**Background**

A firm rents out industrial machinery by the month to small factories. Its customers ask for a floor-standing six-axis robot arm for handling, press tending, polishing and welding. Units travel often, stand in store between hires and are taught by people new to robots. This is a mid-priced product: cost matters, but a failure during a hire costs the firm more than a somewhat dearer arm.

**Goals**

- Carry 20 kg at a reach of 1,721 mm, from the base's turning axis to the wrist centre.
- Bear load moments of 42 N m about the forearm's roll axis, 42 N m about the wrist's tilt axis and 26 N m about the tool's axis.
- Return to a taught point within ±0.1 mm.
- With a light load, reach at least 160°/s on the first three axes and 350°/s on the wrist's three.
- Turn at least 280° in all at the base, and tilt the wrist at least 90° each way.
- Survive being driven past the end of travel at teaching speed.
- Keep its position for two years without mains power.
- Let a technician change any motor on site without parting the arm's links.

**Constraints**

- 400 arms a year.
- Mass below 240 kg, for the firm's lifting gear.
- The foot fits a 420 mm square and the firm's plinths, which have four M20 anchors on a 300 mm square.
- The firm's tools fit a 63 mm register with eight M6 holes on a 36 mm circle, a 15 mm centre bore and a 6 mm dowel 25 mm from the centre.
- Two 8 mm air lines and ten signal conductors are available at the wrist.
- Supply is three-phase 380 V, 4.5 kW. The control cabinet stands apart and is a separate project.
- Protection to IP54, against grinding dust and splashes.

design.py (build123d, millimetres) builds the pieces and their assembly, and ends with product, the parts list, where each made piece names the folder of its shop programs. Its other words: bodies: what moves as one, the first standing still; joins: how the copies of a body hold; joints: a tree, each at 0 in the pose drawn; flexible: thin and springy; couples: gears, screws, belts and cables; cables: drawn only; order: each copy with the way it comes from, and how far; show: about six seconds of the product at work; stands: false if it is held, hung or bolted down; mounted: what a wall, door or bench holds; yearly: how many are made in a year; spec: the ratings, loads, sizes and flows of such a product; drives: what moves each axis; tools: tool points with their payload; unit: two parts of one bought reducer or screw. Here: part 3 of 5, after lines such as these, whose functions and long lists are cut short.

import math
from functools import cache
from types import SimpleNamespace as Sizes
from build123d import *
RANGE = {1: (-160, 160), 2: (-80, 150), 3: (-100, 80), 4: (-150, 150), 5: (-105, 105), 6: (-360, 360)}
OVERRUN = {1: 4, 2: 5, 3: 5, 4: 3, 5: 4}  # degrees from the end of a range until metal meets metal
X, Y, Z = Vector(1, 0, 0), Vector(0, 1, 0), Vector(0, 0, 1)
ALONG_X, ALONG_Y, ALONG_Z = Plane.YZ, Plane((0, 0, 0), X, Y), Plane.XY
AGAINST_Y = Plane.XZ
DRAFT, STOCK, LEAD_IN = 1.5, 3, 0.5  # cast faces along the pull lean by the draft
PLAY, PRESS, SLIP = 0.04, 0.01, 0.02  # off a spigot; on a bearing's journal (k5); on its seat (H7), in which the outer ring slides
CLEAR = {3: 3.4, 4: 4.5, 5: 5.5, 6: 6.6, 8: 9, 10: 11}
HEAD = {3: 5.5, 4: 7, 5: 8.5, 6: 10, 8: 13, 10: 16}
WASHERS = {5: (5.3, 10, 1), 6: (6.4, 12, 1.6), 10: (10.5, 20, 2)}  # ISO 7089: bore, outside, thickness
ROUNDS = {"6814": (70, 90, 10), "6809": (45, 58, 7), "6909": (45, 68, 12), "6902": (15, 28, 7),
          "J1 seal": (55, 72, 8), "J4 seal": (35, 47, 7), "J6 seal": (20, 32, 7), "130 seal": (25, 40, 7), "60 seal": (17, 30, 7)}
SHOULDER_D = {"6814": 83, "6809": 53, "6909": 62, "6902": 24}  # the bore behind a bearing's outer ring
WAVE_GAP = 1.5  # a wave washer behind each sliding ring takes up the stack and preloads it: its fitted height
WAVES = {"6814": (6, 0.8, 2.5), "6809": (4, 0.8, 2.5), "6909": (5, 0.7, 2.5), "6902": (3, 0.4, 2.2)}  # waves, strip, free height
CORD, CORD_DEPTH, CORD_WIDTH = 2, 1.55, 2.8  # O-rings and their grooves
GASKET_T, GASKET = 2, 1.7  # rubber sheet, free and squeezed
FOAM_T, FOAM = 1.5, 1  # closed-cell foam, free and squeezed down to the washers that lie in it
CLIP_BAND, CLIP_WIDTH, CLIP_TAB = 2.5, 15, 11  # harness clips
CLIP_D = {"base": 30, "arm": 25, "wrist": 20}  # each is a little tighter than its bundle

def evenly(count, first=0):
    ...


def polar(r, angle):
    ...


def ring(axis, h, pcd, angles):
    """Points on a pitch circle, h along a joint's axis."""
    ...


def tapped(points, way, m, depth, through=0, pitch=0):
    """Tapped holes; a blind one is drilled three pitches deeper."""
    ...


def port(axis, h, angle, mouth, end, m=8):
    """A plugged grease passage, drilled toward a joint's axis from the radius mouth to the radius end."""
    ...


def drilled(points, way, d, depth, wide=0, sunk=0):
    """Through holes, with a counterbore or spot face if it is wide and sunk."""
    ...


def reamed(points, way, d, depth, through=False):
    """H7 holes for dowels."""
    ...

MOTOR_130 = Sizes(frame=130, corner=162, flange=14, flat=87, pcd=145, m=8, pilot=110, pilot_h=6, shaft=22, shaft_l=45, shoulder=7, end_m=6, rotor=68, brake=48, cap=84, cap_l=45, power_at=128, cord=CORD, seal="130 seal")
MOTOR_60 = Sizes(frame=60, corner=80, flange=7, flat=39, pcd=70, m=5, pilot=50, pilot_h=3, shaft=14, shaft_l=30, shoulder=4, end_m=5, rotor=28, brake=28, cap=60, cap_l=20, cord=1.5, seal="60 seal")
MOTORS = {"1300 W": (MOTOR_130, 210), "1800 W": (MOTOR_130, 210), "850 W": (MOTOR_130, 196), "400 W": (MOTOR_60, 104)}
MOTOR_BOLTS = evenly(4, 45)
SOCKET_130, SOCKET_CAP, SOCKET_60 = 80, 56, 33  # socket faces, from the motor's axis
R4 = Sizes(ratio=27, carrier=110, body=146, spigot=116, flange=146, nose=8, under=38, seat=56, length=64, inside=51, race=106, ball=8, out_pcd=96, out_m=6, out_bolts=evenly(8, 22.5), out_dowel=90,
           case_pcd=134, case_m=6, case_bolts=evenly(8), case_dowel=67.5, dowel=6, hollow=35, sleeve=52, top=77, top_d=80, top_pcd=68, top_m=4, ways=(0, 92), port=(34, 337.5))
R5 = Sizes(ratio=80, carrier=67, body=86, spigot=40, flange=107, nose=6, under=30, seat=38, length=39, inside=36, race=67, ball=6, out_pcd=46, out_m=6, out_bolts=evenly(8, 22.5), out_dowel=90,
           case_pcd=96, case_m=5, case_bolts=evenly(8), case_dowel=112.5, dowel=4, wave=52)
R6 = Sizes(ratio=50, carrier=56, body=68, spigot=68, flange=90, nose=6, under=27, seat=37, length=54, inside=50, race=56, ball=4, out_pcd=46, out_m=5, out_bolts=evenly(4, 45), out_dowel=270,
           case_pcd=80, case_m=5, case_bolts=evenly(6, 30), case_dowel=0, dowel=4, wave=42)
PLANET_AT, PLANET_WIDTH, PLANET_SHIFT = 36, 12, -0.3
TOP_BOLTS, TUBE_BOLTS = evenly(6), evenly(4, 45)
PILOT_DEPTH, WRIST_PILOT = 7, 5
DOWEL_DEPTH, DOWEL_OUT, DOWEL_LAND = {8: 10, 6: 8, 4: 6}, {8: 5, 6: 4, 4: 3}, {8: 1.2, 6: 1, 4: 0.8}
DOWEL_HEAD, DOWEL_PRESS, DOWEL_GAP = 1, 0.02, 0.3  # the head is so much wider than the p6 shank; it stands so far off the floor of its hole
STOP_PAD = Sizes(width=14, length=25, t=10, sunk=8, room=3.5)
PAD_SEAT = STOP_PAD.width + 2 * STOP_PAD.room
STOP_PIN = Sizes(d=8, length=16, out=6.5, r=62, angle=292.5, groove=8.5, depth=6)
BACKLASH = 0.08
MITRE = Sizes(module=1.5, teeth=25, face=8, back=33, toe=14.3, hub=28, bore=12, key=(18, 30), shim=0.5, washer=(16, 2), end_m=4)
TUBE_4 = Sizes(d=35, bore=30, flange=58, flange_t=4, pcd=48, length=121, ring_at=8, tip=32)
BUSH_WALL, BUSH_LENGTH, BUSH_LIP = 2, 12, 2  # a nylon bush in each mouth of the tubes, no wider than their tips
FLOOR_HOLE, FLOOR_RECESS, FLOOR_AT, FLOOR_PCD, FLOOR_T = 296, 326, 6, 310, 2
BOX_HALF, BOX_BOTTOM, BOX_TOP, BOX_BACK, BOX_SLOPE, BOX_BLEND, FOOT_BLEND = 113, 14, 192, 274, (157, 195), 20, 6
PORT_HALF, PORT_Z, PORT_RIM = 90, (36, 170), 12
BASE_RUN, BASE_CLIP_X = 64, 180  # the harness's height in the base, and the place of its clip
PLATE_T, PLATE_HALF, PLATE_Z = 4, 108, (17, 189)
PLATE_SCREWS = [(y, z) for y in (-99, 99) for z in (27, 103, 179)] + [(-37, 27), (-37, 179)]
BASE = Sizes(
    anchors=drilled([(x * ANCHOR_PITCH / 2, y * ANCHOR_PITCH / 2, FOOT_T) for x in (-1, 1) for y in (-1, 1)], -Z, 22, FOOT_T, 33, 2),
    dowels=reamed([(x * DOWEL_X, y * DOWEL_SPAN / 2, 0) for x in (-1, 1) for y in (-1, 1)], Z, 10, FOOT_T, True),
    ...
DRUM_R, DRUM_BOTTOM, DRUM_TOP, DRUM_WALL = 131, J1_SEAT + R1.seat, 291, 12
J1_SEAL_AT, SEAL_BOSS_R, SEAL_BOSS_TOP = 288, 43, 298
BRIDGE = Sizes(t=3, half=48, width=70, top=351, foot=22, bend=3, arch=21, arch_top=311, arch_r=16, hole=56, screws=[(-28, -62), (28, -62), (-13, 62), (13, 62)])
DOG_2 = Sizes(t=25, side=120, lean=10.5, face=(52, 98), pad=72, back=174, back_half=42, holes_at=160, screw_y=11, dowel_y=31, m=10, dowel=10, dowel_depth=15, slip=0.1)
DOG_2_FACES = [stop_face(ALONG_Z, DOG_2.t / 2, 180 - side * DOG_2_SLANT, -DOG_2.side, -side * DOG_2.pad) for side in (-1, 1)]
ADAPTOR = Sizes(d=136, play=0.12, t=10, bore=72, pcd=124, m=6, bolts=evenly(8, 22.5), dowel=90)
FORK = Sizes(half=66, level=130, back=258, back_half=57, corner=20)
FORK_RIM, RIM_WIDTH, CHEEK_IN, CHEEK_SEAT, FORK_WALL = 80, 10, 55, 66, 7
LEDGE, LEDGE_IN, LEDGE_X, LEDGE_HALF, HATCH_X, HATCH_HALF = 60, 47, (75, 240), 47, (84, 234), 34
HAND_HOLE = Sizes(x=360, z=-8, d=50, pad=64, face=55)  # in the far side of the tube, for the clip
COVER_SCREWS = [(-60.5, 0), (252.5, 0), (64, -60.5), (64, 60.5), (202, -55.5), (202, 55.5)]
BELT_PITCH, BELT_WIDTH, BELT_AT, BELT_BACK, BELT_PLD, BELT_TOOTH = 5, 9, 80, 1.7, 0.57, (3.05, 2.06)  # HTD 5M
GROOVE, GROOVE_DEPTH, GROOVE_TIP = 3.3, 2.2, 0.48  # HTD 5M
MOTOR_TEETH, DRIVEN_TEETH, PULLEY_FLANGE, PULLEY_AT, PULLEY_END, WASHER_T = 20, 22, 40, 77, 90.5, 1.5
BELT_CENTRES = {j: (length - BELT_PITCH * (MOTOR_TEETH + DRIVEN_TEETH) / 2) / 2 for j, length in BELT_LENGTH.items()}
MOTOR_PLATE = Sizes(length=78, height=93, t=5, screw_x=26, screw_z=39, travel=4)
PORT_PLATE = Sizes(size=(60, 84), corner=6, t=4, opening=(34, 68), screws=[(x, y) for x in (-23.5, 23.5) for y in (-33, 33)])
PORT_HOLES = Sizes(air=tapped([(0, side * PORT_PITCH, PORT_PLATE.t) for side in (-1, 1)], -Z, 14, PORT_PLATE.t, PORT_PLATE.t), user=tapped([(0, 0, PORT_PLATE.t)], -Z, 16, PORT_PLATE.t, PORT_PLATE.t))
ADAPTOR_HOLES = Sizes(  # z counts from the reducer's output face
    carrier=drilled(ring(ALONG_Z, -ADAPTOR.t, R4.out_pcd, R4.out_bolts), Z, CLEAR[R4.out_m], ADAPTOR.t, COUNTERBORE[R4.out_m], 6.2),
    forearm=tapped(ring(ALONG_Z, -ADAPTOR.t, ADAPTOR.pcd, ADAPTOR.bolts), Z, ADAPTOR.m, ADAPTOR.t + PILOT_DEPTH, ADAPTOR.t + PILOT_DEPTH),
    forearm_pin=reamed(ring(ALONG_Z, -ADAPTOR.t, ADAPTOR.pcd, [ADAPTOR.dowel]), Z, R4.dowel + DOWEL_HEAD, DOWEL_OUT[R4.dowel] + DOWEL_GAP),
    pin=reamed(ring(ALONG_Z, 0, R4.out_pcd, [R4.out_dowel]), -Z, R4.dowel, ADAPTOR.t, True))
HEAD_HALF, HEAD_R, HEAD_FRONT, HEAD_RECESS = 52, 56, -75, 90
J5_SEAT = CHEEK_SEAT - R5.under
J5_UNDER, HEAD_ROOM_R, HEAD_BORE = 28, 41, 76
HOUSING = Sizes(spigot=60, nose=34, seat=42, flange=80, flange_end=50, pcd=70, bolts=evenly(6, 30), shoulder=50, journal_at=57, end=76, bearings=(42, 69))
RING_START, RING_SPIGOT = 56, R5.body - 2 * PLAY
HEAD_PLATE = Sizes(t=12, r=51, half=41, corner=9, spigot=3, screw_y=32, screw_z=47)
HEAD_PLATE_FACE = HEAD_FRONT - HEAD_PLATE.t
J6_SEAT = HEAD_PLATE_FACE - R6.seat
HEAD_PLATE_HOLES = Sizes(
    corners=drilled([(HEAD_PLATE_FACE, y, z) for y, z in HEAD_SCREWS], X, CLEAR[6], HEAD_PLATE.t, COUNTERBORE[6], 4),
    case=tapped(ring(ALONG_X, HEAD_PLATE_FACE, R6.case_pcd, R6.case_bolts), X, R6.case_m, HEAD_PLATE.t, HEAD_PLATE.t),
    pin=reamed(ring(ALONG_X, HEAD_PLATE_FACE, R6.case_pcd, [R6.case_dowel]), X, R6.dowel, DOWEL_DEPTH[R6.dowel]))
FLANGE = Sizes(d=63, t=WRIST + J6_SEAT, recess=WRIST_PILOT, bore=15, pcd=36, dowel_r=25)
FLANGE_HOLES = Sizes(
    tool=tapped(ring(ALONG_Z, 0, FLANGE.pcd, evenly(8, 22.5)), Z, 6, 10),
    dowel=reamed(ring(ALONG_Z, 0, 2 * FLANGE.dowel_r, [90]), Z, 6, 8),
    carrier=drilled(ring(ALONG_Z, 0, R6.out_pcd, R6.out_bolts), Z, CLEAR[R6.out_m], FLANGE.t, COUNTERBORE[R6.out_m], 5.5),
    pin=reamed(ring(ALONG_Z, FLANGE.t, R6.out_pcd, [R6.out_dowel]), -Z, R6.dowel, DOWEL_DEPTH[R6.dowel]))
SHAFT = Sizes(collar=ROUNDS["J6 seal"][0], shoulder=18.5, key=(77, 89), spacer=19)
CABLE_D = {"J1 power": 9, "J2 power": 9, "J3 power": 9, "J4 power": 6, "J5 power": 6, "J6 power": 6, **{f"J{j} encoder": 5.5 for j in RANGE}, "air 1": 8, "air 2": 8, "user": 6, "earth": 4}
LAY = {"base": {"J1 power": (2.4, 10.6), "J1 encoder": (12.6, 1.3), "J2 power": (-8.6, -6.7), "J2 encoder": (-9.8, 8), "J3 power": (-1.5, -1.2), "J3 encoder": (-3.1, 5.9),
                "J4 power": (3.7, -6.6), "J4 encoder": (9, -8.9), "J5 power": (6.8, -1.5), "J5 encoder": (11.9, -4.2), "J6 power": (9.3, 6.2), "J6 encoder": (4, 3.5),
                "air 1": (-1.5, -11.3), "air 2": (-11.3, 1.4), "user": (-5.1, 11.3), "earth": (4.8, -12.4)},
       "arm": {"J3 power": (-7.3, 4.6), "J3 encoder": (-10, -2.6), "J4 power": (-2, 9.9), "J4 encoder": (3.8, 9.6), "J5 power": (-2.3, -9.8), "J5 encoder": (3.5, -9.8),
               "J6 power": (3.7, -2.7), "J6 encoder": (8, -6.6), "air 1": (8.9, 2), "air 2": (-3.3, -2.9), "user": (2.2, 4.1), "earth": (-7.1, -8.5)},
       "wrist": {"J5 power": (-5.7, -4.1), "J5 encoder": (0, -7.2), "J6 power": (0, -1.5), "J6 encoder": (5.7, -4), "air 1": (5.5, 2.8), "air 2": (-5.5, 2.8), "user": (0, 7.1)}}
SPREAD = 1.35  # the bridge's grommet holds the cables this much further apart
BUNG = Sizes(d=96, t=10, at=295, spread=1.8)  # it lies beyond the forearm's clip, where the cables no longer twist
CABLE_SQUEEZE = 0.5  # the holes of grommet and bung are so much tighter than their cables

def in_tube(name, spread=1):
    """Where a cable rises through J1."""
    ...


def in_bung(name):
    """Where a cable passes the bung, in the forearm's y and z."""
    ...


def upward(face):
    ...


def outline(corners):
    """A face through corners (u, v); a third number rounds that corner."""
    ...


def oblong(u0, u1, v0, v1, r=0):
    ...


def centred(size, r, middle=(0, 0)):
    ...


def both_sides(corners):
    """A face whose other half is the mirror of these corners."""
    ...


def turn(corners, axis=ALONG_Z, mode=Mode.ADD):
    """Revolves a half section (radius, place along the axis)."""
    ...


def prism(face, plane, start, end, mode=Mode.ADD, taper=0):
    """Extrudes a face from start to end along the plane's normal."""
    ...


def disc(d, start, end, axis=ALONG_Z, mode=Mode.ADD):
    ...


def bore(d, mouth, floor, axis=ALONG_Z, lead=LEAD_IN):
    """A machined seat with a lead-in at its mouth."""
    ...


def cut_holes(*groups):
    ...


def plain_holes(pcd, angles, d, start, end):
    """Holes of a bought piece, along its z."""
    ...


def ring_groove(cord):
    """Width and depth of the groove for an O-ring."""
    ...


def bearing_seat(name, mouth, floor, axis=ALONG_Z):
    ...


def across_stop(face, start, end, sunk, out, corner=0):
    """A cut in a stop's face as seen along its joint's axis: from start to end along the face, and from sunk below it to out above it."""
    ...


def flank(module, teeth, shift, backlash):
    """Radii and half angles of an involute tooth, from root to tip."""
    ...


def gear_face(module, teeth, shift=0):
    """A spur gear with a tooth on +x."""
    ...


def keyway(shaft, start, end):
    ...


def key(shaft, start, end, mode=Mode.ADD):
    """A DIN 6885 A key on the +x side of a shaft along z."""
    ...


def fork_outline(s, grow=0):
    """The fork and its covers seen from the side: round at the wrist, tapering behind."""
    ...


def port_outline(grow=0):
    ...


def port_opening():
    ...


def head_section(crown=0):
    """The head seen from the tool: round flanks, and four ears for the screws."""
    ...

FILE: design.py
HOUSING_HOLES = drilled(ring(ALONG_Z, HOUSING.flange_end, HOUSING.pcd, HOUSING.bolts), -Z, CLEAR[4], HOUSING.flange_end - HOUSING.seat)


BEVEL_SEATS = HOUSING.bearings[0] + ROUNDS["6902"][2], HOUSING.bearings[1] - WAVE_GAP  # floors: the first takes the gears' thrust, the second a wave washer
BEVEL_SEAL_END = HOUSING.nose + ROUNDS["J6 seal"][2]


def make_bevel_housing():
    """The wrist head's second trunnion; it carries the J6 shaft and its seal. z counts from the wrist centre."""
    h, spigot, journal = HOUSING, (HOUSING.spigot - PLAY) / 2, (ROUNDS["6909"][0] + PRESS) / 2
    with BuildPart() as housing:
        turn([(0, h.nose), (spigot - LEAD_IN, h.nose), (spigot, h.nose + LEAD_IN), (spigot, h.seat), (h.flange / 2, h.seat), (h.flange / 2, h.flange_end), (h.shoulder / 2, h.flange_end),
              (h.shoulder / 2, h.journal_at), (journal, h.journal_at), (journal, h.end - LEAD_IN), (journal - LEAD_IN, h.end), (0, h.end)])
        bore(ROUNDS["J6 seal"][1], h.nose, BEVEL_SEAL_END)
        bearing_seat("6902", BEVEL_SEAL_END, BEVEL_SEATS[0])
        bearing_seat("6902", h.end, BEVEL_SEATS[1])
        disc(SHOULDER_D["6902"], h.nose, h.end, mode=Mode.SUBTRACT)
        cut_holes(HOUSING_HOLES)
    return housing.part


SHAFT_END = PULLEY_END - 0.5
SHAFT_START, SHAFT_COLLAR = MITRE.toe + 0.5, MITRE.back + MITRE.shim
SHAFT_TAPS = tapped([(0, 0, SHAFT_END)], -Z, MOTOR_60.end_m, 12), tapped([(0, 0, SHAFT_START)], Z, MITRE.end_m, 11)


def make_bevel_shaft():
    """The mitre gear is keyed, and drawn against a shim and the collar, on whose hardened rim the lip seal runs."""
    gear, journal, pulley = (MITRE.bore - PLAY / 2) / 2, (ROUNDS["6902"][0] + PRESS) / 2, (MOTOR_60.shaft - PLAY / 2) / 2
    collar, shoulder = SHAFT.collar / 2, SHAFT.shoulder / 2
    with BuildPart() as shaft:
        turn([(0, SHAFT_START), (gear - LEAD_IN, SHAFT_START), (gear, SHAFT_START + LEAD_IN), (gear, SHAFT_COLLAR), (collar - LEAD_IN, SHAFT_COLLAR), (collar, SHAFT_COLLAR + 1), (collar, BEVEL_SEAL_END),
              (shoulder, BEVEL_SEAL_END), (shoulder, HOUSING.bearings[0]), (journal, HOUSING.bearings[0]), (journal, HOUSING.end - 1), (pulley, HOUSING.end - 0.5),
              (pulley, SHAFT_END - LEAD_IN), (pulley - LEAD_IN, SHAFT_END), (0, SHAFT_END)])
        key(MITRE.bore, *MITRE.key, Mode.SUBTRACT)
        key(MOTOR_60.shaft, *SHAFT.key, Mode.SUBTRACT)
        cut_holes(*SHAFT_TAPS)
    return shaft.part


SPACER_BORE, SPACER_LENGTH = 15.1, HOUSING.bearings[1] - BEVEL_SEATS[0]


def make_bearing_spacer():
    with BuildPart() as spacer:
        Cylinder(SHAFT.spacer / 2, SPACER_LENGTH, align=(Align.CENTER, Align.CENTER, Align.MIN))
        Hole(SPACER_BORE / 2)
    return spacer.part


RING_END = CHEEK_SEAT + R5.seat - R5.under
RING_LIP, RING_FLOOR = SHOULDER_D["6909"], HOUSING.journal_at + ROUNDS["6909"][2] + WAVE_GAP
RING_HOLES = drilled(ring(ALONG_Z, RING_END, R5.case_pcd, R5.case_bolts), -Z, CLEAR[R5.case_m], RING_END - CHEEK_SEAT)


def make_support_ring():
    """It holds the J5 support bearing in the near cheek."""
    spigot = RING_SPIGOT / 2
    with BuildPart() as holder:
        turn([(RING_LIP / 2, RING_START), (spigot - LEAD_IN, RING_START), (spigot, RING_START + LEAD_IN), (spigot, CHEEK_SEAT), (R5.flange / 2, CHEEK_SEAT), (R5.flange / 2, RING_END), (RING_LIP / 2, RING_END)])
        bearing_seat("6909", RING_START, RING_FLOOR)
        cut_holes(RING_HOLES)
    return holder.part


def stop_groove():
    """Its ends meet the pin in the J4 reducer's case."""
    p = STOP_PIN
    half = RANGE[4][1] + OVERRUN[4] - math.degrees((p.groove - p.d) / 2 / p.r)
    return p.angle - half, p.angle + half


def groove_face():
    p = STOP_PIN
    with BuildSketch() as groove:
        SlotArc(Edge.make_circle(p.r, start_angle=stop_groove()[0], end_angle=stop_groove()[1]), p.groove)
    return upward(groove.sketch.face())


def make_j4_adaptor():
    """z = 0 is the reducer's output face."""
    a, p, r = ADAPTOR, STOP_PIN, (ADAPTOR.d - ADAPTOR.play) / 2
    with BuildPart() as adaptor:
        turn([(a.bore / 2, -a.t), (r - LEAD_IN, -a.t), (r, LEAD_IN - a.t), (r, PILOT_DEPTH), (a.bore / 2, PILOT_DEPTH)])
        bore(R4.carrier, PILOT_DEPTH, 0)
        prism(groove_face(), ALONG_Z, PILOT_DEPTH - p.depth, PILOT_DEPTH, Mode.SUBTRACT)
        cut_holes(*vars(ADAPTOR_HOLES).values())
    return adaptor.part


DOG_2_HOLES = Sizes(screws=drilled([(DOG_2.holes_at, side * DOG_2.screw_y, DOG_2.t) for side in (-1, 1)], -Z, CLEAR[DOG_2.m], DOG_2.t),
                    pins=reamed([(DOG_2.holes_at, side * DOG_2.dowel_y, 0) for side in (-1, 1)], Z, DOG_2.dowel + DOG_2.slip, DOG_2.dowel_depth + 1))


def dog_blank():
    d, face = DOG_2, DOG_2_FACES[1]
    first, last = (face.origin + face.x_dir * (along - d.pad) for along in d.face)
    with BuildPart() as blank:
        prism(both_sides([(first.X, first.Y), (last.X, last.Y, 2), (d.back, d.back_half, 5)]), ALONG_Z, 0, d.t)
        for face in DOG_2_FACES:
            extrude(across_stop(face, -PAD_SEAT / 2, PAD_SEAT / 2, STOP_PAD.sunk, STOP_PAD.sunk, STOP_PAD.room), amount=d.t, both=True, mode=Mode.SUBTRACT)
    return blank.part


def make_j2_stop_dog():
    """It slips over two dowels that are pressed into the turret; its blind holes shut them in. They take the load in shear, and two screws hold it on its boss."""
    with BuildPart() as dog:
        add(dog_blank())
        cut_holes(*vars(DOG_2_HOLES).values())
    return dog.part


def pulley_radius(teeth):
    return teeth * BELT_PITCH / (2 * math.pi) - BELT_PLD


def pulley_groove(teeth):
    """The HTD 5M groove on +x, clockwise: start, middle and end of a rounded tip, of the floor and of the next tip."""
    r = pulley_radius(teeth)
    floor, tips, apart = r - GROOVE_DEPTH + GROOVE / 2, r - GROOVE_TIP, GROOVE / 2 + GROOVE_TIP
    angle = math.degrees(math.acos((floor ** 2 + tips ** 2 - apart ** 2) / (2 * floor * tips)))
    centre, rim = Vector(polar(tips, angle)), Vector(polar(r, angle))
    flank = centre + (X * floor - centre).normalized() * GROOVE_TIP
    side = [rim, centre + ((rim + flank) / 2 - centre).normalized() * GROOVE_TIP, flank]
    points = side + [X * (r - GROOVE_DEPTH)] + [Vector(p.X, -p.Y) for p in side[::-1]]
    return [points[k:k + 3] for k in (0, 2, 4)]


def pulley(teeth, hub_start, hub):
    """HTD 5M pulley; z counts from the forearm's middle plane."""
    r, arcs = pulley_radius(teeth), pulley_groove(teeth)
    with BuildSketch() as groove:
        with BuildLine():
            for arc in arcs:
                ThreePointArc(*arc)
            Polyline(arcs[-1][-1], arcs[-1][-1] * 1.05, arcs[0][0] * 1.05, arcs[0][0])
        make_face()
    with BuildPart() as wheel:
        turn([(0, hub_start), (hub / 2, hub_start), (hub / 2, PULLEY_AT + 0.5), (PULLEY_FLANGE / 2, PULLEY_AT + 0.5), (PULLEY_FLANGE / 2, BELT_AT - 0.5), (r, BELT_AT - 0.5), (r, PULLEY_END), (0, PULLEY_END)])
        with BuildSketch(Plane.XY.offset(BELT_AT - 0.5)):
            with PolarLocations(0, teeth):
                add(upward(groove.sketch.face()))
        extrude(amount=PULLEY_END, mode=Mode.SUBTRACT)
        bore(MOTOR_60.shaft, hub_start, PULLEY_END, lead=0.3)
        keyway(MOTOR_60.shaft, hub_start, PULLEY_END)
    return wheel.part


MOTOR_HUB, DRIVEN_HUB = (LEDGE + MOTOR_60.shoulder, 25), (HOUSING.end, 20)


def make_motor_pulley():
    return pulley(MOTOR_TEETH, *MOTOR_HUB)


def make_driven_pulley():
    return pulley(DRIVEN_TEETH, *DRIVEN_HUB)


# ================================================================ wrist front
def make_head_plate():
    p = HEAD_PLATE
    spigot = (HEAD_BORE - PLAY) / 2
    with BuildPart() as plate:
        prism(head_section(), ALONG_X, HEAD_PLATE_FACE, HEAD_FRONT)
        turn([(0, HEAD_FRONT), (spigot, HEAD_FRONT), (spigot, HEAD_FRONT + p.spigot - LEAD_IN), (spigot - LEAD_IN, HEAD_FRONT + p.spigot), (0, HEAD_FRONT + p.spigot)], ALONG_X)
        bore(R6.spigot, HEAD_PLATE_FACE, 0, ALONG_X)
        cut_holes(*vars(HEAD_PLATE_HOLES).values())
    return plate.part


def make_tool_flange():
    f, r = FLANGE, (FLANGE.d - PLAY / 2) / 2
    with BuildPart() as flange:
        turn([(0, 0), (r - 1, 0), (r, 1), (r, f.t + f.recess - LEAD_IN), (r - LEAD_IN, f.t + f.recess), (0, f.t + f.recess)])
        bore(R6.carrier, f.t + f.recess, f.t, lead=0.3)
        bore(f.bore, 0, f.t)
        cut_holes(*vars(FLANGE_HOLES).values())
    return flange.part


# ================================================================ sheet pieces
def flat_piece(face, t, holes=(), openings=()):
    """holes: (diameter, places)."""
    with BuildPart() as piece:
        with BuildSketch():
            add(face)
            for d, places in holes:
                with Locations(*places):
                    Circle(d / 2, mode=Mode.SUBTRACT)
            for opening in openings:
                add(opening, mode=Mode.SUBTRACT)
        extrude(amount=t)
    return piece.part


def round_face(d):
    with BuildSketch() as sketch:
        Circle(d / 2)
    return sketch.sketch.face()


def make_pulley_washer():
    return flat_piece(round_face(PULLEY_FLANGE), WASHER_T, [(CLEAR[5], [(0, 0)])])


MOTOR_PLATE_TAPS = tapped(ring(ALONG_Z, 0, MOTOR_60.pcd, MOTOR_BOLTS), Z, MOTOR_60.m, MOTOR_PLATE.t, MOTOR_PLATE.t)
MOTOR_PLATE_SLOTS = [(x * MOTOR_PLATE.screw_x, y * MOTOR_PLATE.screw_z) for x in (-1, 1) for y in (-1, 1)]


def motor_plate_blank():
    p = MOTOR_PLATE
    with BuildSketch() as slots:
        with Locations(*MOTOR_PLATE_SLOTS):
            SlotCenterToCenter(p.travel, CLEAR[5])
    return flat_piece(oblong(-p.length / 2, p.length / 2, -p.height / 2, p.height / 2, 8), p.t, [(MOTOR_60.pilot + 0.4, [(0, 0)])], slots.sketch.faces())


def make_motor_plate():  # its slots tension the belt
    with BuildPart() as plate:
        add(motor_plate_blank())
        cut_holes(MOTOR_PLATE_TAPS)
    return plate.part

def make_floor_plate():
    return flat_piece(round_face(FLOOR_RECESS - 4), FLOOR_T, [(CLEAR[4], [(p.X, p.Y) for p in BASE.floor.points])])


def make_cover_gasket():
    return flat_piece(fork_outline(FORK, -0.5), GASKET_T, [(CLEAR[4], COVER_SCREWS)], [fork_outline(FORK, -RIM_WIDTH)])


BUNG_HOLES = [drilled([(*in_bung(name), 0)], Z, CABLE_D[name] - CABLE_SQUEEZE, BUNG.t) for name in LAY["wrist"]]


def make_forearm_bung():  # closed-cell foam, pierced for each cable; it keeps dust and spray from the wrist's motors and belts
    with BuildPart() as bung:
        disc(BUNG.d, 0, BUNG.t)
        cut_holes(*BUNG_HOLES)
    return bung.part


def port_plate_blank():
    return flat_piece(port_outline(), PORT_PLATE.t, [(CLEAR[4], PORT_PLATE.screws)])


def make_port_plate():
    with BuildPart() as plate:
        add(port_plate_blank())
        cut_holes(*vars(PORT_HOLES).values())
    return plate.part


def make_port_gasket():
    return flat_piece(port_outline(), GASKET_T, [(CLEAR[4], PORT_PLATE.screws)], [port_opening()])


def make_stop_pad():
    return flat_piece(centred((STOP_PAD.width, STOP_PAD.length), 0), STOP_PAD.t)


# The connector plate lies in the (y, z) of the base, seen from behind. Its two inlets stand upright, 65 apart, and the hatch stands 13 clear of their levers
PLATE_MIDDLE = sum(PLATE_Z) / 2
INLET = Sizes(length=120, width=43, height=28, cutout=(108, 35), screws=(130, 32), flange=140, depth=12, places=[(-2, PLATE_MIDDLE), (63, PLATE_MIDDLE)],
              over_levers=57, pivot=(32, 15), bar=(78, 24))  # Han 24 B bulkhead housing
INLET_SCREWS = [(y + b * INLET.screws[1] / 2, z + a * INLET.screws[0] / 2) for y, z in INLET.places for a in (-1, 1) for b in (-1, 1)]
BETWEEN_INLETS = (INLET.places[0][0] + INLET.places[1][0]) / 2
EARTH_STUD = BETWEEN_INLETS, 160
BRACKET = Sizes(t=4, width=26, height=46, bend=4, reach=BOX_BACK + FOAM - BASE_CLIP_X, end=9, screws=(20, 38))  # it carries the base's harness clip
BRACKET_FOOT = BETWEEN_INLETS, BASE_RUN - CLIP_D["base"] / 2 - CLIP_BAND - BRACKET.t
BRACKET_SCREWS = [(BRACKET_FOOT[0], BRACKET_FOOT[1] + h) for h in BRACKET.screws]
BRACKET_TAP = tapped([(CLIP_D["base"] / 2 + CLIP_TAB - BETWEEN_INLETS, BRACKET.t, -BRACKET.reach)], -Y, 6, BRACKET.t, BRACKET.t)
# The hatch's own x runs upward.
HATCH = Sizes(t=3, size=(158, 48), opening=(126, 34), at=(-68, PLATE_MIDDLE), screws=[(u, v) for u in (-71, 71) for v in (-14, 14)])
STOP_D = 10  # ISO 7089 M5 washers lie in the foam gaskets, and the screws clamp through them
BOARD = Sizes(length=64, width=30, t=1.6, at=(29.5, 0), screws=(56, 22), gap=12)
BOARD_HOLES = [(a * BOARD.screws[0] / 2, b * BOARD.screws[1] / 2) for a in (-1, 1) for b in (-1, 1)]
CELL_PLUGS, BACKUP_PLUG = [(17, 8), (5, 8)], (0, -8)
CELL = Sizes(d=14.5, length=33.5, middle=(-32.5, 0), pitch=14.8)
CELL_PLACES = [(CELL.middle[0], CELL.middle[1] + side * CELL.pitch / 2) for side in (-1, 1)]
PAD_T, PAD = 2, 1.6  # free and squeezed
STRAP = Sizes(t=1, half=19, width=20, top=CELL.d + 2 * PAD + 1, foot=10, bend=1, screw=25, tongue=14, reach=16, tip=7)
STRAP_SCREWS = [(CELL.middle[0] + side * STRAP.screw, CELL.middle[1]) for side in (-1, 1)]
HATCH_TAPS = tapped([(y, z, 0) for y, z in STRAP_SCREWS], Z, 3, HATCH.t, HATCH.t)
PLATE_TAPS = {4: INLET_SCREWS + [(HATCH.at[0] - v, HATCH.at[1] + u) for u, v in HATCH.screws], 5: BRACKET_SCREWS, 6: [EARTH_STUD]}
PLATE_HOLES = [tapped([(y, z, 0) for y, z in places], Z, m, PLATE_T, PLATE_T) for m, places in PLATE_TAPS.items()]
STANDOFFS = [(BOARD.at[0] + a, BOARD.at[1] + b) for a, b in BOARD_HOLES]


def plate_outline():
    return oblong(-PLATE_HALF, PLATE_HALF, *PLATE_Z, 4)


def connector_plate_blank():
    cutouts = [centred(INLET.cutout[::-1], 2, place) for place in INLET.places]
    return flat_piece(plate_outline(), PLATE_T, [(CLEAR[5], PLATE_SCREWS)], cutouts + [centred(HATCH.opening[::-1], 1.5, HATCH.at)])


def make_harness_bracket():
    """An angle on the inside of the connector plate, whose face is z = 0."""
    b = BRACKET
    with BuildPart() as bracket:
        prism(outline([(0, 0, b.bend + b.t), (b.height, 0), (b.height, -b.t), (b.t, -b.t, b.bend), (b.t, -b.reach - b.end), (0, -b.reach - b.end)]), ALONG_X, -b.width / 2, b.width / 2)
        cut_holes(drilled([(0, h, 0) for h in b.screws], -Z, CLEAR[5], b.t), BRACKET_TAP)
    return bracket.part


def make_connector_plate():
    with BuildPart() as plate:
        add(connector_plate_blank())
        cut_holes(*PLATE_HOLES)
    return plate.part


def make_connector_gasket():
    return flat_piece(plate_outline(), FOAM_T, [(STOP_D, PLATE_SCREWS)], [oblong(-PORT_HALF, PORT_HALF, *PORT_Z, 10)])


def hatch_blank():
    return flat_piece(centred(HATCH.size, 4), HATCH.t, [(CLEAR[4], HATCH.screws), (CLEAR[3], STANDOFFS)])


def make_battery_hatch():  # it comes out with board and cells on it
    with BuildPart() as hatch:
        add(hatch_blank())
        cut_holes(HATCH_TAPS)
    return hatch.part


def make_hatch_gasket():
    return flat_piece(centred(HATCH.size, 4), FOAM_T, [(STOP_D, HATCH.screws)], [centred(HATCH.opening, 1.5)])


def make_battery_board():
    return flat_piece(oblong(-BOARD.length / 2, BOARD.length / 2, -BOARD.width / 2, BOARD.width / 2), BOARD.t, [(3.2, BOARD_HOLES)])


def hat(s, top):
    """A strip bent to a hat: feet on z = 0, legs at +-half, width along x."""
    inner, outer, tip = s.half - s.t, s.bend + s.t, s.half + s.foot
    side = [(inner, top - s.t, s.bend), (inner, 0, outer), (tip, 0), (tip, s.t), (s.half, s.t, s.bend), (s.half, top, outer)]
    prism(outline(side + [(-y, *rest) for y, *rest in side[::-1]]), ALONG_X, -s.width / 2, s.width / 2)


def make_cable_bridge():
    b, top = BRIDGE, BRIDGE.top - DRUM_TOP
    with BuildPart() as bridge:
        hat(b, top)
        with Locations((0, 0, top)):
            Cylinder(b.hole / 2, 4 * b.t, mode=Mode.SUBTRACT)
        prism(outline([(-b.arch, -1), (b.arch, -1), (b.arch, b.arch_top - DRUM_TOP, b.arch_r), (-b.arch, b.arch_top - DRUM_TOP, b.arch_r)]), AGAINST_Y, 0, 2 * b.half, Mode.SUBTRACT)
        with Locations(*b.screws):
            Cylinder(CLEAR[5] / 2, 4 * b.t, mode=Mode.SUBTRACT)
    return bridge.part


def make_battery_strap():  # it squeezes the cells between two pads, and two tongues keep them from rolling
    s = STRAP
    with BuildPart() as strap:
        hat(s, s.top)
        side = [(s.reach - s.t, s.top - s.t, s.bend), (s.reach - s.t, s.tip), (s.reach, s.tip), (s.reach, s.top, s.bend + s.t)]
        prism(outline(side + [(-x, *rest) for x, *rest in side[::-1]]), AGAINST_Y, -s.tongue / 2, s.tongue / 2)
        with Locations((0, -s.screw), (0, s.screw)):
            Cylinder(CLEAR[3] / 2, 4 * s.t, mode=Mode.SUBTRACT)
    return strap.part


def make_battery_pad():
    return flat_piece(oblong(-STRAP.width / 2, STRAP.width / 2, 5 - STRAP.half, STRAP.half - 5), PAD_T)


# ================================================================ bought: motors
def motor_outline(m):
    """The cross-shaped section, whose notches clear the flange screws."""
    a, b = m.frame / 2, m.flat / 2
    quarter = [(a, -b, 2), (a, b, 2), (b, b, 3)]
    return outline([(u * math.cos(t) - v * math.sin(t), u * math.sin(t) + v * math.cos(t), r) for t in (0, math.pi / 2, math.pi, 3 * math.pi / 2) for u, v, r in quarter])


# On the small motors the encoder's plug is flat and the power plug round: neither enters the other's socket.
PLUG_PIN, OUTLET_AT = 4, 0.55
PLUGS = {"power": Sizes(pin=20, d=28, height=25, outlet=15, reach=22), "encoder": Sizes(pin=14, d=24, height=26, outlet=12, reach=22),
         "small power": Sizes(pin=10, d=15, height=13, outlet=9.5, reach=12), "small encoder": Sizes(pin=12, flat=6, d=15, height=13, outlet=8.5, reach=12),
         "user": Sizes(pin=11.5, d=15, height=5)}


def plug_pin(kind, play=0):
    """The section of a plug's pin, with its key."""
    p = PLUGS[kind]
    with BuildSketch() as section:
        if hasattr(p, "flat"):
            Rectangle(p.pin, p.flat + 2 * PRESS * bool(play))
        else:
            Circle(p.pin / 2)
        with Locations((p.pin / 2, 0)):
            Rectangle(2 - play, 2 - play)
    return upward(section.sketch.face())


def socket(kind, face, place):
    """A keyed socket on the motor's +x side."""
    prism(plug_pin(kind), Plane((face, 0, place), Y, X), -PLUG_PIN, 1, Mode.SUBTRACT)


def socket_places(name):
    """Power and encoder sockets: distance from the axis, and z."""
    m, length = MOTORS[name]
    if m is MOTOR_130:
        return (SOCKET_130, -m.power_at), (SOCKET_CAP, -length - m.cap_l / 2)
    return (SOCKET_60, -length + m.brake / 2), (SOCKET_60, -length - m.cap_l / 2)


def motor_stator(name):
    """Flange, housing and wound stator, with both bearings."""
    m, length = MOTORS[name]
    end = m.brake - length
    with BuildPart() as stator:
        with BuildSketch():
            Rectangle(m.frame, m.frame)
            Circle(m.corner / 2, mode=Mode.INTERSECT)
        extrude(amount=-m.flange)
        prism(motor_outline(m), ALONG_Z, end, -m.flange)
        pilot = (m.pilot - PLAY) / 2
        turn([(0, 0), (pilot, 0), (pilot, m.pilot_h - LEAD_IN), (pilot - LEAD_IN, m.pilot_h), (0, m.pilot_h)])
        plain_holes(m.pcd, MOTOR_BOLTS, CLEAR[m.m], -m.flange, 0)
        disc(m.shaft + 3.1, end, m.pilot_h, mode=Mode.SUBTRACT)
        disc(ROUNDS[m.seal][1], m.pilot_h - ROUNDS[m.seal][2], m.pilot_h, mode=Mode.SUBTRACT)
        disc(m.rotor + 1, end + m.flange, -2 * m.flange, mode=Mode.SUBTRACT)
        if m is MOTOR_130:
            prism(oblong(-22, 22, -m.power_at - 19, -m.power_at + 21, 4), ALONG_X, m.frame / 2 - 1, SOCKET_130)
            socket("power", *socket_places(name)[0])
    return stator.part


def motor_rotor(name):
    """Shaft with key, magnet drum, brake disc and code disc."""
    m, length = MOTORS[name]
    end, journal, shaft, brake = m.brake - length, m.shaft / 2 + 1.5, (m.shaft - PLAY / 2) / 2, m.brake / 2 - length
    with BuildPart() as rotor:
        turn([(0, -length - m.cap_l / 2), (journal, -length - m.cap_l / 2), (journal, m.shoulder), (shaft, m.shoulder), (shaft, m.shaft_l - LEAD_IN), (shaft - LEAD_IN, m.shaft_l), (0, m.shaft_l)])
        disc(m.rotor, end + m.flange + 0.1, -2 * m.flange - 0.1)
        disc(m.frame * 0.6, brake - 2, brake + 2)
        disc(m.cap * 0.55, -length - m.cap_l / 2, -length - m.cap_l / 2 + 1)
        key(m.shaft, *((12, 40) if m is MOTOR_130 else (8, 25)))
        disc(m.end_m, m.shaft_l - 18, m.shaft_l, mode=Mode.SUBTRACT)
    return rotor.part


def motor_brake(name):
    m, length = MOTORS[name]
    middle = m.brake / 2 - length
    with BuildPart() as brake:
        prism(motor_outline(m), ALONG_Z, -length, m.brake - length)
        disc(m.shaft + 4, -length, m.brake - length, mode=Mode.SUBTRACT)
        disc(m.frame * 0.6 + 2, middle - 2.3, middle + 2.3, mode=Mode.SUBTRACT)
        if m is MOTOR_130:
            prism(oblong(-18, 18, -length + 6, m.brake - length, 3), ALONG_X, m.frame / 2 - 1, SOCKET_130 - 5)
        else:
            face, place = socket_places(name)[0]
            prism(oblong(-8, 8, place - 8, place + 8, 2), ALONG_X, m.frame / 2 - 1, face)
            socket("small power", face, place)
    return brake.part


def motor_encoder(name):
    m, length = MOTORS[name]
    (face, place), end = socket_places(name)[1], -length - m.cap_l
    with BuildPart() as cap:
        if m is MOTOR_130:
            with BuildSketch(Plane.XY.offset(end)):
                Circle(m.cap / 2 - 3)
                with PolarLocations(m.cap / 2 - 2, 24):
                    Rectangle(6, 3.5)
            extrude(amount=m.cap_l)
            prism(oblong(-16, 16, place - 16, place + 16, 6), ALONG_X, m.cap / 2 - 8, face)
        else:
            prism(motor_outline(m), ALONG_Z, end, -length)
            prism(oblong(-8, 8, place - 8, place + 8, 2), ALONG_X, m.frame / 2 - 1, face)
        disc(m.cap * 0.55 + 4, place - 4, -length, mode=Mode.SUBTRACT)
        socket("encoder" if m is MOTOR_130 else "small encoder", face, place)
    return cap.part


def motor_seal(name):
    """The shaft's oil seal, in the pilot."""
    m, _ = MOTORS[name]
    return Pos(0, 0, m.pilot_h) * Rot(180, 0, 0) * lip_seal(m.seal)


def angled_plug(kind, outlet):
    """A keyed plug whose cable leaves sideways, at an angle from its key; z = 0 is the socket's face."""
    p = PLUGS[kind]
    with BuildPart() as plug:
        turn([(0, 0), (p.d / 2, 0), (p.d / 2, p.height, 2), (0, p.height)])
        prism(plug_pin(kind, 0.2), ALONG_Z, 0.2 - PLUG_PIN, 0)
        disc(p.outlet, 0, p.reach, Plane((0, 0, p.height * OUTLET_AT), Z, (*polar(1, outlet), 0)))
    return plug.part


# ================================================================ bought: reducers
def bearing_places(r):
    """Where the two rows of a reducer's main bearing start."""
    return 2 * r.out_m + (2 if r.race == r.carrier else 7), r.inside - r.ball - 2


def main_bearing(r):
    with BuildPart() as row:
        inner, outer = (r.race - r.ball) / 2, (r.race + r.ball) / 2
        turn([(inner, 0), (outer, 0), (outer, r.ball), (inner, r.ball)])
    return row.part


def bearing_grooves(r, play):
    for z in bearing_places(r):
        inner, outer = (r.race - r.ball) / 2 - play, (r.race + r.ball) / 2
        turn([(inner, z - play), (outer, z - play), (outer, z + r.ball + play), (inner, z + r.ball + play)], mode=Mode.SUBTRACT)


def planet_centres(r):
    return r.module * (r.sun + r.planet) / 2


GREASE_WAY = 8  # holes that let grease through a hollow reducer
J4_CASE_PORT = port(ALONG_Z, *R4.port, R4.body / 2, R4.race / 2 - 1)


def dowel_hole(pcd, angle, d, face, way):
    """It takes a diamond pin, and has a lead-in."""
    bore(d + DOWEL_HEAD + PLAY / 2, face, face + way * (DOWEL_OUT[d] + DOWEL_GAP), Plane((*polar(pcd / 2, angle), 0)), 0.3)


def reducer_carrier(r):
    radius, end = (r.carrier - PLAY) / 2, r.inside
    with BuildPart() as carrier:
        turn([(0, 0), (radius - LEAD_IN, 0), (radius, LEAD_IN), (radius, 2 * r.out_m + 3), (0, 2 * r.out_m + 3)])
        disc(r.race - PLAY, 1, end)
        bearing_grooves(r, 0.03)
        if hasattr(r, "pilot"):
            pilot = (r.pilot - PLAY) / 2
            turn([(0, -PILOT_DEPTH), (pilot - LEAD_IN, -PILOT_DEPTH), (pilot, LEAD_IN - PILOT_DEPTH), (pilot, 0), (0, 0)])
            plain_holes(r.ways[0], evenly(3, 90), GREASE_WAY, -PILOT_DEPTH, end)
        if hasattr(r, "wave"):
            disc(r.wave, 2 * r.out_m + 4, end, mode=Mode.SUBTRACT)
        else:
            disc(r.hollow, -PILOT_DEPTH, end, mode=Mode.SUBTRACT)
        if hasattr(r, "face_ring"):
            width, depth = ring_groove(CORD)
            turn([(r.face_ring / 2 - 0.1, 0), (r.face_ring / 2 + width, 0), (r.face_ring / 2 + width, depth), (r.face_ring / 2 - 0.1, depth)], mode=Mode.SUBTRACT)
        if hasattr(r, "sleeve"):
            disc(r.sleeve + 0.1, r.under - 2, end, mode=Mode.SUBTRACT)
        if hasattr(r, "planet"):
            reach = 2 * planet_centres(r)
            plain_holes(reach, (0, 180), r.module * (r.planet + 2) + 1, PLANET_AT - 0.1, PLANET_AT + PLANET_WIDTH + 0.1)
            plain_holes(reach, (0, 180), CRANK + 0.06, PLANET_AT, end)
        if r is R4:
            plain_holes(TUBE_4.pcd, TUBE_BOLTS, 4, 0, 10)
        plain_holes(r.out_pcd, r.out_bolts, r.out_m, 0, 2 * r.out_m + 1)
        dowel_hole(r.out_pcd, r.out_dowel, r.dowel, 0, 1)
    return carrier.part


def reducer_case(r):
    body, spigot, lip = (r.body - PLAY) / 2, (r.spigot - PLAY) / 2, (getattr(r, "sleeve", 0) or getattr(r, "hollow", 0) or WAVE_SHAFT) / 2 + 0.1
    with BuildPart() as case:
        flange = [(body, r.under), (r.flange / 2, r.under)] if r.flange > r.body else []
        turn([(r.race / 2 + 0.1, r.nose), (body - LEAD_IN, r.nose), (body, r.nose + LEAD_IN), *flange, (r.flange / 2, r.seat), (spigot, r.seat), (spigot, r.length - LEAD_IN), (spigot - LEAD_IN, r.length),
              (lip, r.length), (lip, r.inside + 0.2), (r.race / 2 + 0.1, r.inside + 0.2)])
        disc(r.carrier + 0.2, 0, 2 * r.out_m + 3.5, mode=Mode.SUBTRACT)
        bearing_grooves(r, 0)
        plain_holes(r.case_pcd, r.case_bolts, CLEAR[r.case_m], r.under - 1, r.seat)
        if not flange:
            plain_holes(r.case_pcd, r.case_bolts, HEAD[r.case_m] + 0.5, 0, r.under)
        dowel_hole(r.case_pcd, r.case_dowel, r.dowel, *((r.under, 1) if r is R5 else (r.seat, -1)))
        if hasattr(r, "ways"):
            plain_holes(r.ways[1], evenly(4), GREASE_WAY, r.inside, r.length)
        if r is R4:
            cut_holes(J4_CASE_PORT)
            plain_holes(2 * STOP_PIN.r, [STOP_PIN.angle], STOP_PIN.d, r.nose, r.nose + STOP_PIN.length - STOP_PIN.out)
        if hasattr(r, "hollow"):
            (width, depth), middle = ring_groove(CORD), spigot_ring_at(r)
            turn([(r.spigot / 2 - depth, middle - width / 2), (r.spigot / 2, middle - width / 2), (r.spigot / 2, middle + width / 2), (r.spigot / 2 - depth, middle + width / 2)], mode=Mode.SUBTRACT)
    return case.part


def spigot_ring_at(r):
    return r.seat + 4.5


CRANK, WAVE_SHAFT = 16, 18


def reducer_sleeve(r):
    """The hollow input of the J1 and J4 reducers."""
    top = (r.top_d - PLAY) / 2
    with BuildPart() as sleeve:
        turn([(r.hollow / 2 + 0.5, r.under - 1.9), (r.sleeve / 2, r.under - 1.9), (r.sleeve / 2, r.top - 12), (top, r.top - 12), (top, r.top), (r.hollow / 2 + 0.5, r.top)])
        plain_holes(r.top_pcd, TOP_BOLTS, r.top_m, r.top - 12, r.top)
    return sleeve.part


def reducer_crank(r):
    with BuildPart() as crank:
        prism(gear_face(r.module, r.planet, PLANET_SHIFT), ALONG_Z, PLANET_AT, PLANET_AT + PLANET_WIDTH)
        disc(CRANK, PLANET_AT, r.inside)
    return crank.part


def wave_generator(r):
    """With its input shaft: keyed for a pulley on J5, and for the mitre gear on J6."""
    with BuildPart() as wave:
        disc(r.wave - 0.2, 2 * r.out_m + 4.1, r.inside)
        if r is R5:
            disc(WAVE_SHAFT, r.inside, HOUSING.end - J5_SEAT)
            disc(MOTOR_60.shaft - PLAY / 2, r.inside, SHAFT_END - J5_SEAT)
            key(MOTOR_60.shaft, *(y - J5_SEAT for y in SHAFT.key))
            disc(MOTOR_60.end_m, SHAFT_END - J5_SEAT - 14, SHAFT_END - J5_SEAT, mode=Mode.SUBTRACT)
        else:
            end = -SHAFT_START - J6_SEAT
            disc(WAVE_SHAFT, r.inside, -SHAFT_COLLAR - J6_SEAT)
            disc(MITRE.bore - PLAY / 2, r.inside, end)
            key(MITRE.bore, *(-x - J6_SEAT for x in MITRE.key[::-1]), Mode.SUBTRACT)
            disc(MITRE.end_m, end - 11, end, mode=Mode.SUBTRACT)
    return wave.part


# ================================================================ bought: standard parts
def mitre_gear():
    """Ground teeth on a 45 degree cone whose apex is the origin; their slight curve is left off"""
    g, lean = MITRE, math.radians(45)
    pitch = g.module * g.teeth / 2
    cone, virtual = pitch / math.sin(lean), g.teeth / math.cos(lean)
    spot = lambda depth, size=1: (size * (pitch + depth * math.cos(lean)), size * (pitch - depth * math.sin(lean)))
    small = 1 - g.face / cone
    gap = [(r - cone, r * math.radians(180 / virtual - half)) for r, half in flank(g.module, virtual, 0, BACKLASH)]
    gap += [(gap[-1][0] + 1, gap[-1][1] + 0.3)]
    corners = gap + [(depth, -side) for depth, side in gap[::-1]]
    with BuildPart() as cutter:
        loft([Face(Wire.make_polygon([(spot(depth, size)[0], side * size, spot(depth, size)[1]) for depth, side in corners])) for size in (small - 0.1, 1.05)], ruled=True)
    with BuildPart() as gear:
        heel, toe = spot(-2 * g.module), spot(-1.6 * g.module, small)
        turn([(g.bore / 2, g.toe), (toe[0], g.toe), spot(g.module, small), spot(g.module), heel, (g.hub / 2, heel[1]), (g.hub / 2, g.back), (g.bore / 2, g.back)])
        with PolarLocations(0, g.teeth, 180 / g.teeth):
            add(cutter.part, mode=Mode.SUBTRACT)
        keyway(g.bore, 0, g.back)
    return gear.part


def timing_belt(joint):
    """The driven pulley is at the origin; teeth are drawn on the free spans"""
    centres, wheels = BELT_CENTRES[joint], (pulley_radius(DRIVEN_TEETH) + 0.02, pulley_radius(MOTOR_TEETH) + 0.02)
    lean = math.asin((wheels[0] - wheels[1]) / centres)
    normal = lambda side: Vector(math.sin(lean), side * math.cos(lean))
    with BuildPart() as belt:
        with BuildSketch():
            for grow, mode in ((BELT_BACK, Mode.ADD), (0, Mode.SUBTRACT)):
                big, small, far = wheels[0] + grow, wheels[1] + grow, Vector(centres, 0)
                with BuildLine():
                    ThreePointArc(normal(1) * big, (-big, 0), normal(-1) * big)
                    Line(normal(-1) * big, far + normal(-1) * small)
                    ThreePointArc(far + normal(-1) * small, (centres + small, 0), far + normal(1) * small)
                    Line(far + normal(1) * small, normal(1) * big)
                make_face(mode=mode)
            with Locations(*[normal(side) * (wheels[0] - BELT_TOOTH[1] + BELT_TOOTH[0] / 2) + Vector(math.cos(lean), -side * math.sin(lean)) * s for side in (-1, 1) for s in range(12, int(centres) - 10, BELT_PITCH)]):
                Circle(BELT_TOOTH[0] / 2)
        extrude(amount=BELT_WIDTH)
    return belt.part


def bearing_ring(name, outer):
    """The row of balls is drawn as a bead of the outer ring, which runs in the inner ring's track"""
    inside, outside, width = ROUNDS[name]
    split_r, play = inside / 2 + (outside - inside) * 0.16, 0.03 * outer
    track = [(split_r + play, 0), (split_r + play, 0.3 * width), (split_r + play - 0.12 * width, 0.4 * width), (split_r + play - 0.12 * width, 0.6 * width), (split_r + play, 0.7 * width), (split_r + play, width)]
    with BuildPart() as race:
        rim = (outside if outer else inside) / 2
        turn(track + [(rim, width), (rim, 0)])
    return race.part


def wave_washer(name):
    """Its waves are drawn a tenth into the floor and into the outer ring that they press."""
    waves, strip, _ = WAVES[name]
    rise = (WAVE_GAP - strip) / 2 + 0.1
    rims = [Edge.make_spline([(*polar(d / 2, a), (WAVE_GAP - strip) / 2 + rise * math.cos(math.radians(waves * a))) for a in evenly(8 * waves)], periodic=True) for d in (SHOULDER_D[name], ROUNDS[name][1] - 0.6)]
    with BuildPart() as spring:
        extrude(Face.make_surface_from_curves(*rims), amount=strip, dir=Z)
    return spring.part


def lip_seal(name):
    """Its open side, at z = 0, faces the grease."""
    inside, outside, width = ROUNDS[name]
    a, b = inside / 2 - 0.1, outside / 2
    with BuildPart() as seal:
        turn([(b, 0), (b, width), (a + 1, width), (a + 1, width - 2), (a, 2), (a + 1, 0.8), (a + 2.2, 0.8), (a + 2.4, width - 2), (b - 1.5, width - 2), (b - 1.5, 0)])
    return seal.part


def o_ring(inside, cord=CORD):
    with BuildPart() as seal:
        Torus((inside + cord) / 2, cord / 2)
    return seal.part


def hex_socket(m, top, depth):
    with BuildSketch() as sketch:
        RegularPolygon({3: 2.5, 4: 3, 5: 4, 6: 5, 8: 6, 10: 8}[m] / 2, 6, major_radius=False)
    prism(sketch.sketch.face(), ALONG_Z, top - depth, top, Mode.SUBTRACT)


@cache
def cap_screw(m, length):
    """ISO 4762"""
    with BuildPart() as screw:
        turn([(0, -length), (m / 2 - 0.4, -length), (m / 2, 0.4 - length), (m / 2, 0), (HEAD[m] / 2, 0), (HEAD[m] / 2, 0.9 * m), (HEAD[m] / 2 - 0.1 * m, m), (0, m)])
        hex_socket(m, m, 0.55 * m)
    return screw.part


@cache
def button_screw(m, length):
    """ISO 7380"""
    with BuildPart() as screw:
        turn([(0, -length), (m / 2 - 0.4, -length), (m / 2, 0.4 - length), (m / 2, 0), (0.95 * m, 0), (0.95 * m, 0.1 * m), (0.75 * m, 0.35 * m), (0.42 * m, 0.55 * m), (0, 0.55 * m)])
        hex_socket(m - 1, 0.55 * m, 0.35 * m)
    return screw.part


@cache
def taper_plug(m, length):
    """DIN 906, with its taper left off"""
    with BuildPart() as screw:
        turn([(0, -length), (m / 2 - 0.4, -length), (m / 2, 0.4 - length), (m / 2, 0), (0, 0)])
        hex_socket({8: 5, 10: 6}[m], 0, 0.5 * length)
    return screw.part


def round_pin(d, length):
    """ISO 8734, m6, hardened"""
    r = (d + PRESS) / 2
    with BuildPart() as pin:
        turn([(0, 0), (r - 0.6, 0), (r, 0.6), (r, length - 0.6), (r - 0.6, length), (0, length)])
    return pin.part


@cache
def diamond_pin(d):
    """Its head is relieved from tip to shoulder. Two narrow lands bear along y, round the pilot, so that it clocks a link without fighting the pilot."""
    shank, head, seat, tip = d + DOWEL_PRESS, d + DOWEL_HEAD, DOWEL_DEPTH[d], DOWEL_DEPTH[d] + DOWEL_OUT[d]
    land = DOWEL_LAND[d] / 2
    with BuildPart() as pin:
        turn([(0, 0.5), (shank / 2 - 0.5, 0.5), (shank / 2, 1), (shank / 2, seat), (head / 2, seat), (head / 2, tip - 0.6), (head / 2 - 0.6, tip), (0, tip)])
        for side in (-1, 1):
            prism(outline([(side * land, head / 2), (side * 0.4 * head, 0), (side * land, -head / 2), (side * head, -head / 2), (side * head, head / 2)]), ALONG_Z, seat, tip + 1, Mode.SUBTRACT)
    return pin.part


def plain_ring(inside, outside, t):
    return flat_piece(round_face(outside), t, [(inside, [(0, 0)])])


def washer(m):
    return plain_ring(*WASHERS[m])


def shaft_key(shaft, ends):
    with BuildPart() as part:
        key(shaft, *ends)
    return part.part


def tube_bush(t):
    """A nylon bush with a bell mouth; z = 0 is the end of the tube."""
    inside, outside = t.bore / 2 - BUSH_WALL, t.bore / 2 - 0.05
    with BuildPart() as bush:
        turn([(inside, -BUSH_LENGTH, 1), (outside, -BUSH_LENGTH), (outside, 0), (t.tip / 2, 0), (t.tip / 2, BUSH_LIP, 0.5), (inside, BUSH_LIP, 1.9)])
    return bush.part


def hand_hole_cap():
    """z = 0 is the face round the hole"""
    r = HAND_HOLE.d / 2 + GROMMET_SQUEEZE
    with BuildPart() as cap:
        turn([(0, 0), (r - 3, 0), (r - 3, -7), (r - 1, -7), (r, -5), (r, 0), (r + 4, 0), (r + 4, 2.5, 1.5), (0, 2.5)])
    return cap.part


def hexagon(across, start, end):
    with BuildSketch() as sketch:
        RegularPolygon(across / 2, 6, major_radius=False)
    prism(sketch.sketch.face(), ALONG_Z, start, end)


FITTING_SHANK = 8


def air_fitting():
    """Bulkhead push-in fitting for 8 mm tube, M14 x 1; its shoulder is z = 0."""
    with BuildPart() as fitting:
        hexagon(17, 0, 5)
        disc(14, 5, 14)
        disc(14, -FITTING_SHANK, 0)
        disc(8, 2, 14, mode=Mode.SUBTRACT)
        disc(8, -FITTING_SHANK, -2, mode=Mode.SUBTRACT)
        disc(6, -FITTING_SHANK, 14, mode=Mode.SUBTRACT)
    return fitting.part


def user_socket():
    """Size 16 circular socket with ten pins, which run through to a keyed socket in its shank."""
    with BuildPart() as part:
        hexagon(19, 0, 3)
        disc(16, -FITTING_SHANK, 10)
        disc(13, 4, 10, mode=Mode.SUBTRACT)
        with Locations(*ring(ALONG_Z, 6, 9, evenly(8)), *ring(ALONG_Z, 6, 3, (0, 180))):
            Cylinder(0.5, 5)
        prism(plug_pin("user"), ALONG_Z, -FITTING_SHANK, PLUG_PIN - FITTING_SHANK, Mode.SUBTRACT)
    return part.part


def user_plug():
    """The straight plug on the user's cable, behind the socket whose shoulder is z = 0"""
    with BuildPart() as plug:
        disc(PLUGS["user"].d, -FITTING_SHANK - PLUGS["user"].height, -FITTING_SHANK)
        prism(plug_pin("user", 0.2), ALONG_Z, -FITTING_SHANK, PLUG_PIN - 0.2 - FITTING_SHANK)
    return plug.part


def nut(m, across, height=4):
    with BuildPart() as part:
        hexagon(across, 0, height)
        disc(m, 0, height, mode=Mode.SUBTRACT)
    return part.part


def inlet():
    """Heavy-duty connector in its bulkhead housing, with both levers open, and with fewer pins than it has"""
    i = INLET
    with BuildPart() as part:
        prism(oblong(-i.flange / 2, i.flange / 2, -i.width / 2, i.width / 2, 4), ALONG_Z, 0, 4)
        prism(oblong(-i.length / 2, i.length / 2, -i.width / 2, i.width / 2, 5), ALONG_Z, 4, i.height)
        prism(oblong(1 - i.cutout[0] / 2, i.cutout[0] / 2 - 1, 1 - i.cutout[1] / 2, i.cutout[1] / 2 - 1, 2), ALONG_Z, -i.depth, 0)
        prism(oblong(4 - i.length / 2, i.length / 2 - 4, 4 - i.width / 2, i.width / 2 - 4, 3), ALONG_Z, 14, i.height, Mode.SUBTRACT)
        with Locations((0, 0, 18)):
            with GridLocations(8, 10, 12, 3):
                Cylinder(1.25, 10)
        (x, z), (reach, height), half = i.pivot, i.bar, i.over_levers / 2
        for end in (-1, 1):
            lever = outline([(end * u, *rest) for u, *rest in ((x - 6, z - 6, 4), (x + 14, z - 6), (reach + 4, height - 4, 2), (reach + 4, height + 4, 2), (x + 12, z + 6), (x + 4, z + 15, 2), (x - 6, z + 12, 3))])
            for side in (-1, 1):
                prism(lever, AGAINST_Y, side * (half - 2), side * half)
                disc(7, side * (i.width / 2 - 1), side * half, Plane((end * x, 0, z), X, Y))
            disc(6, -half, half, Plane((end * reach, 0, height), X, Y))
        with GridLocations(*i.screws, 2, 2):
            Cylinder(CLEAR[4] / 2, 10, mode=Mode.SUBTRACT)
    return part.part


def cell():
    with BuildPart() as part:
        Cylinder(CELL.d / 2, CELL.length)
    return part.part


def standoff():
    with BuildPart() as part:
        hexagon(5.5, 0, BOARD.gap)
        disc(3, 0, BOARD.gap, mode=Mode.SUBTRACT)
    return part.part


def harness_clip(d):
    """DIN 3016 rubber-lined clip; its screw is the z axis, and its loop lies toward +x"""
    loop = Plane((d / 2 + CLIP_TAB, 0, d / 2 + CLIP_BAND), X, Y)
    with BuildPart() as clip:
        prism(oblong(-7, loop.origin.X, 0.5 - CLIP_WIDTH / 2, CLIP_WIDTH / 2 - 0.5), ALONG_Z, 0, CLIP_BAND)
        disc(d + 2 * CLIP_BAND - 0.2, -CLIP_WIDTH / 2, CLIP_WIDTH / 2, loop)
        disc(d, -CLIP_WIDTH, CLIP_WIDTH, loop, Mode.SUBTRACT)
        disc(CLEAR[6], -1, CLIP_BAND + 1, mode=Mode.SUBTRACT)
    return clip.part


GROMMET_LIP, GROMMET_SQUEEZE = BRIDGE.hole + 6, 0.3


def grommet():
    """It grips each cable where the J1 twist ends and the J2 loop starts"""
    groove, lip = BRIDGE.hole / 2 + GROMMET_SQUEEZE, GROMMET_LIP / 2
    with BuildPart() as part:
        turn([(0, 3), (lip, 3, 1), (lip, 0), (groove, 0), (groove, -BRIDGE.t), (lip, -BRIDGE.t), (lip, -BRIDGE.t - 6, 1), (0, -BRIDGE.t - 6)])
        for name, d in CABLE_D.items():
            with Locations(in_tube(name, SPREAD)):
                Cylinder((d - CABLE_SQUEEZE) / 2, 8 * BRIDGE.t, mode=Mode.SUBTRACT)
    return part.part


def tube_boot():
    """A length of hose, squeezed between turret and bridge; with the grommet it closes the J1 tube"""
    with BuildPart() as part:
        turn(oblong(GROMMET_LIP / 2, GROMMET_LIP / 2 + 3, SEAL_BOSS_TOP - 1, BRIDGE.top - BRIDGE.t + 1))
    return part.part


def earth_lug():
    with BuildPart() as lug:
        disc(12, 0, 1)
        prism(oblong(0, 16, -2.5, 2.5), ALONG_Z, 0, 1)
        disc(6.4, -1, 2, mode=Mode.SUBTRACT)
    return lug.part


# ================================================================ where everything sits
def at(origin, x, z):
    return Plane(origin, x, z).location


def up(h, angle=0):
    return Pos(0, 0, h) * Rot(0, 0, angle)
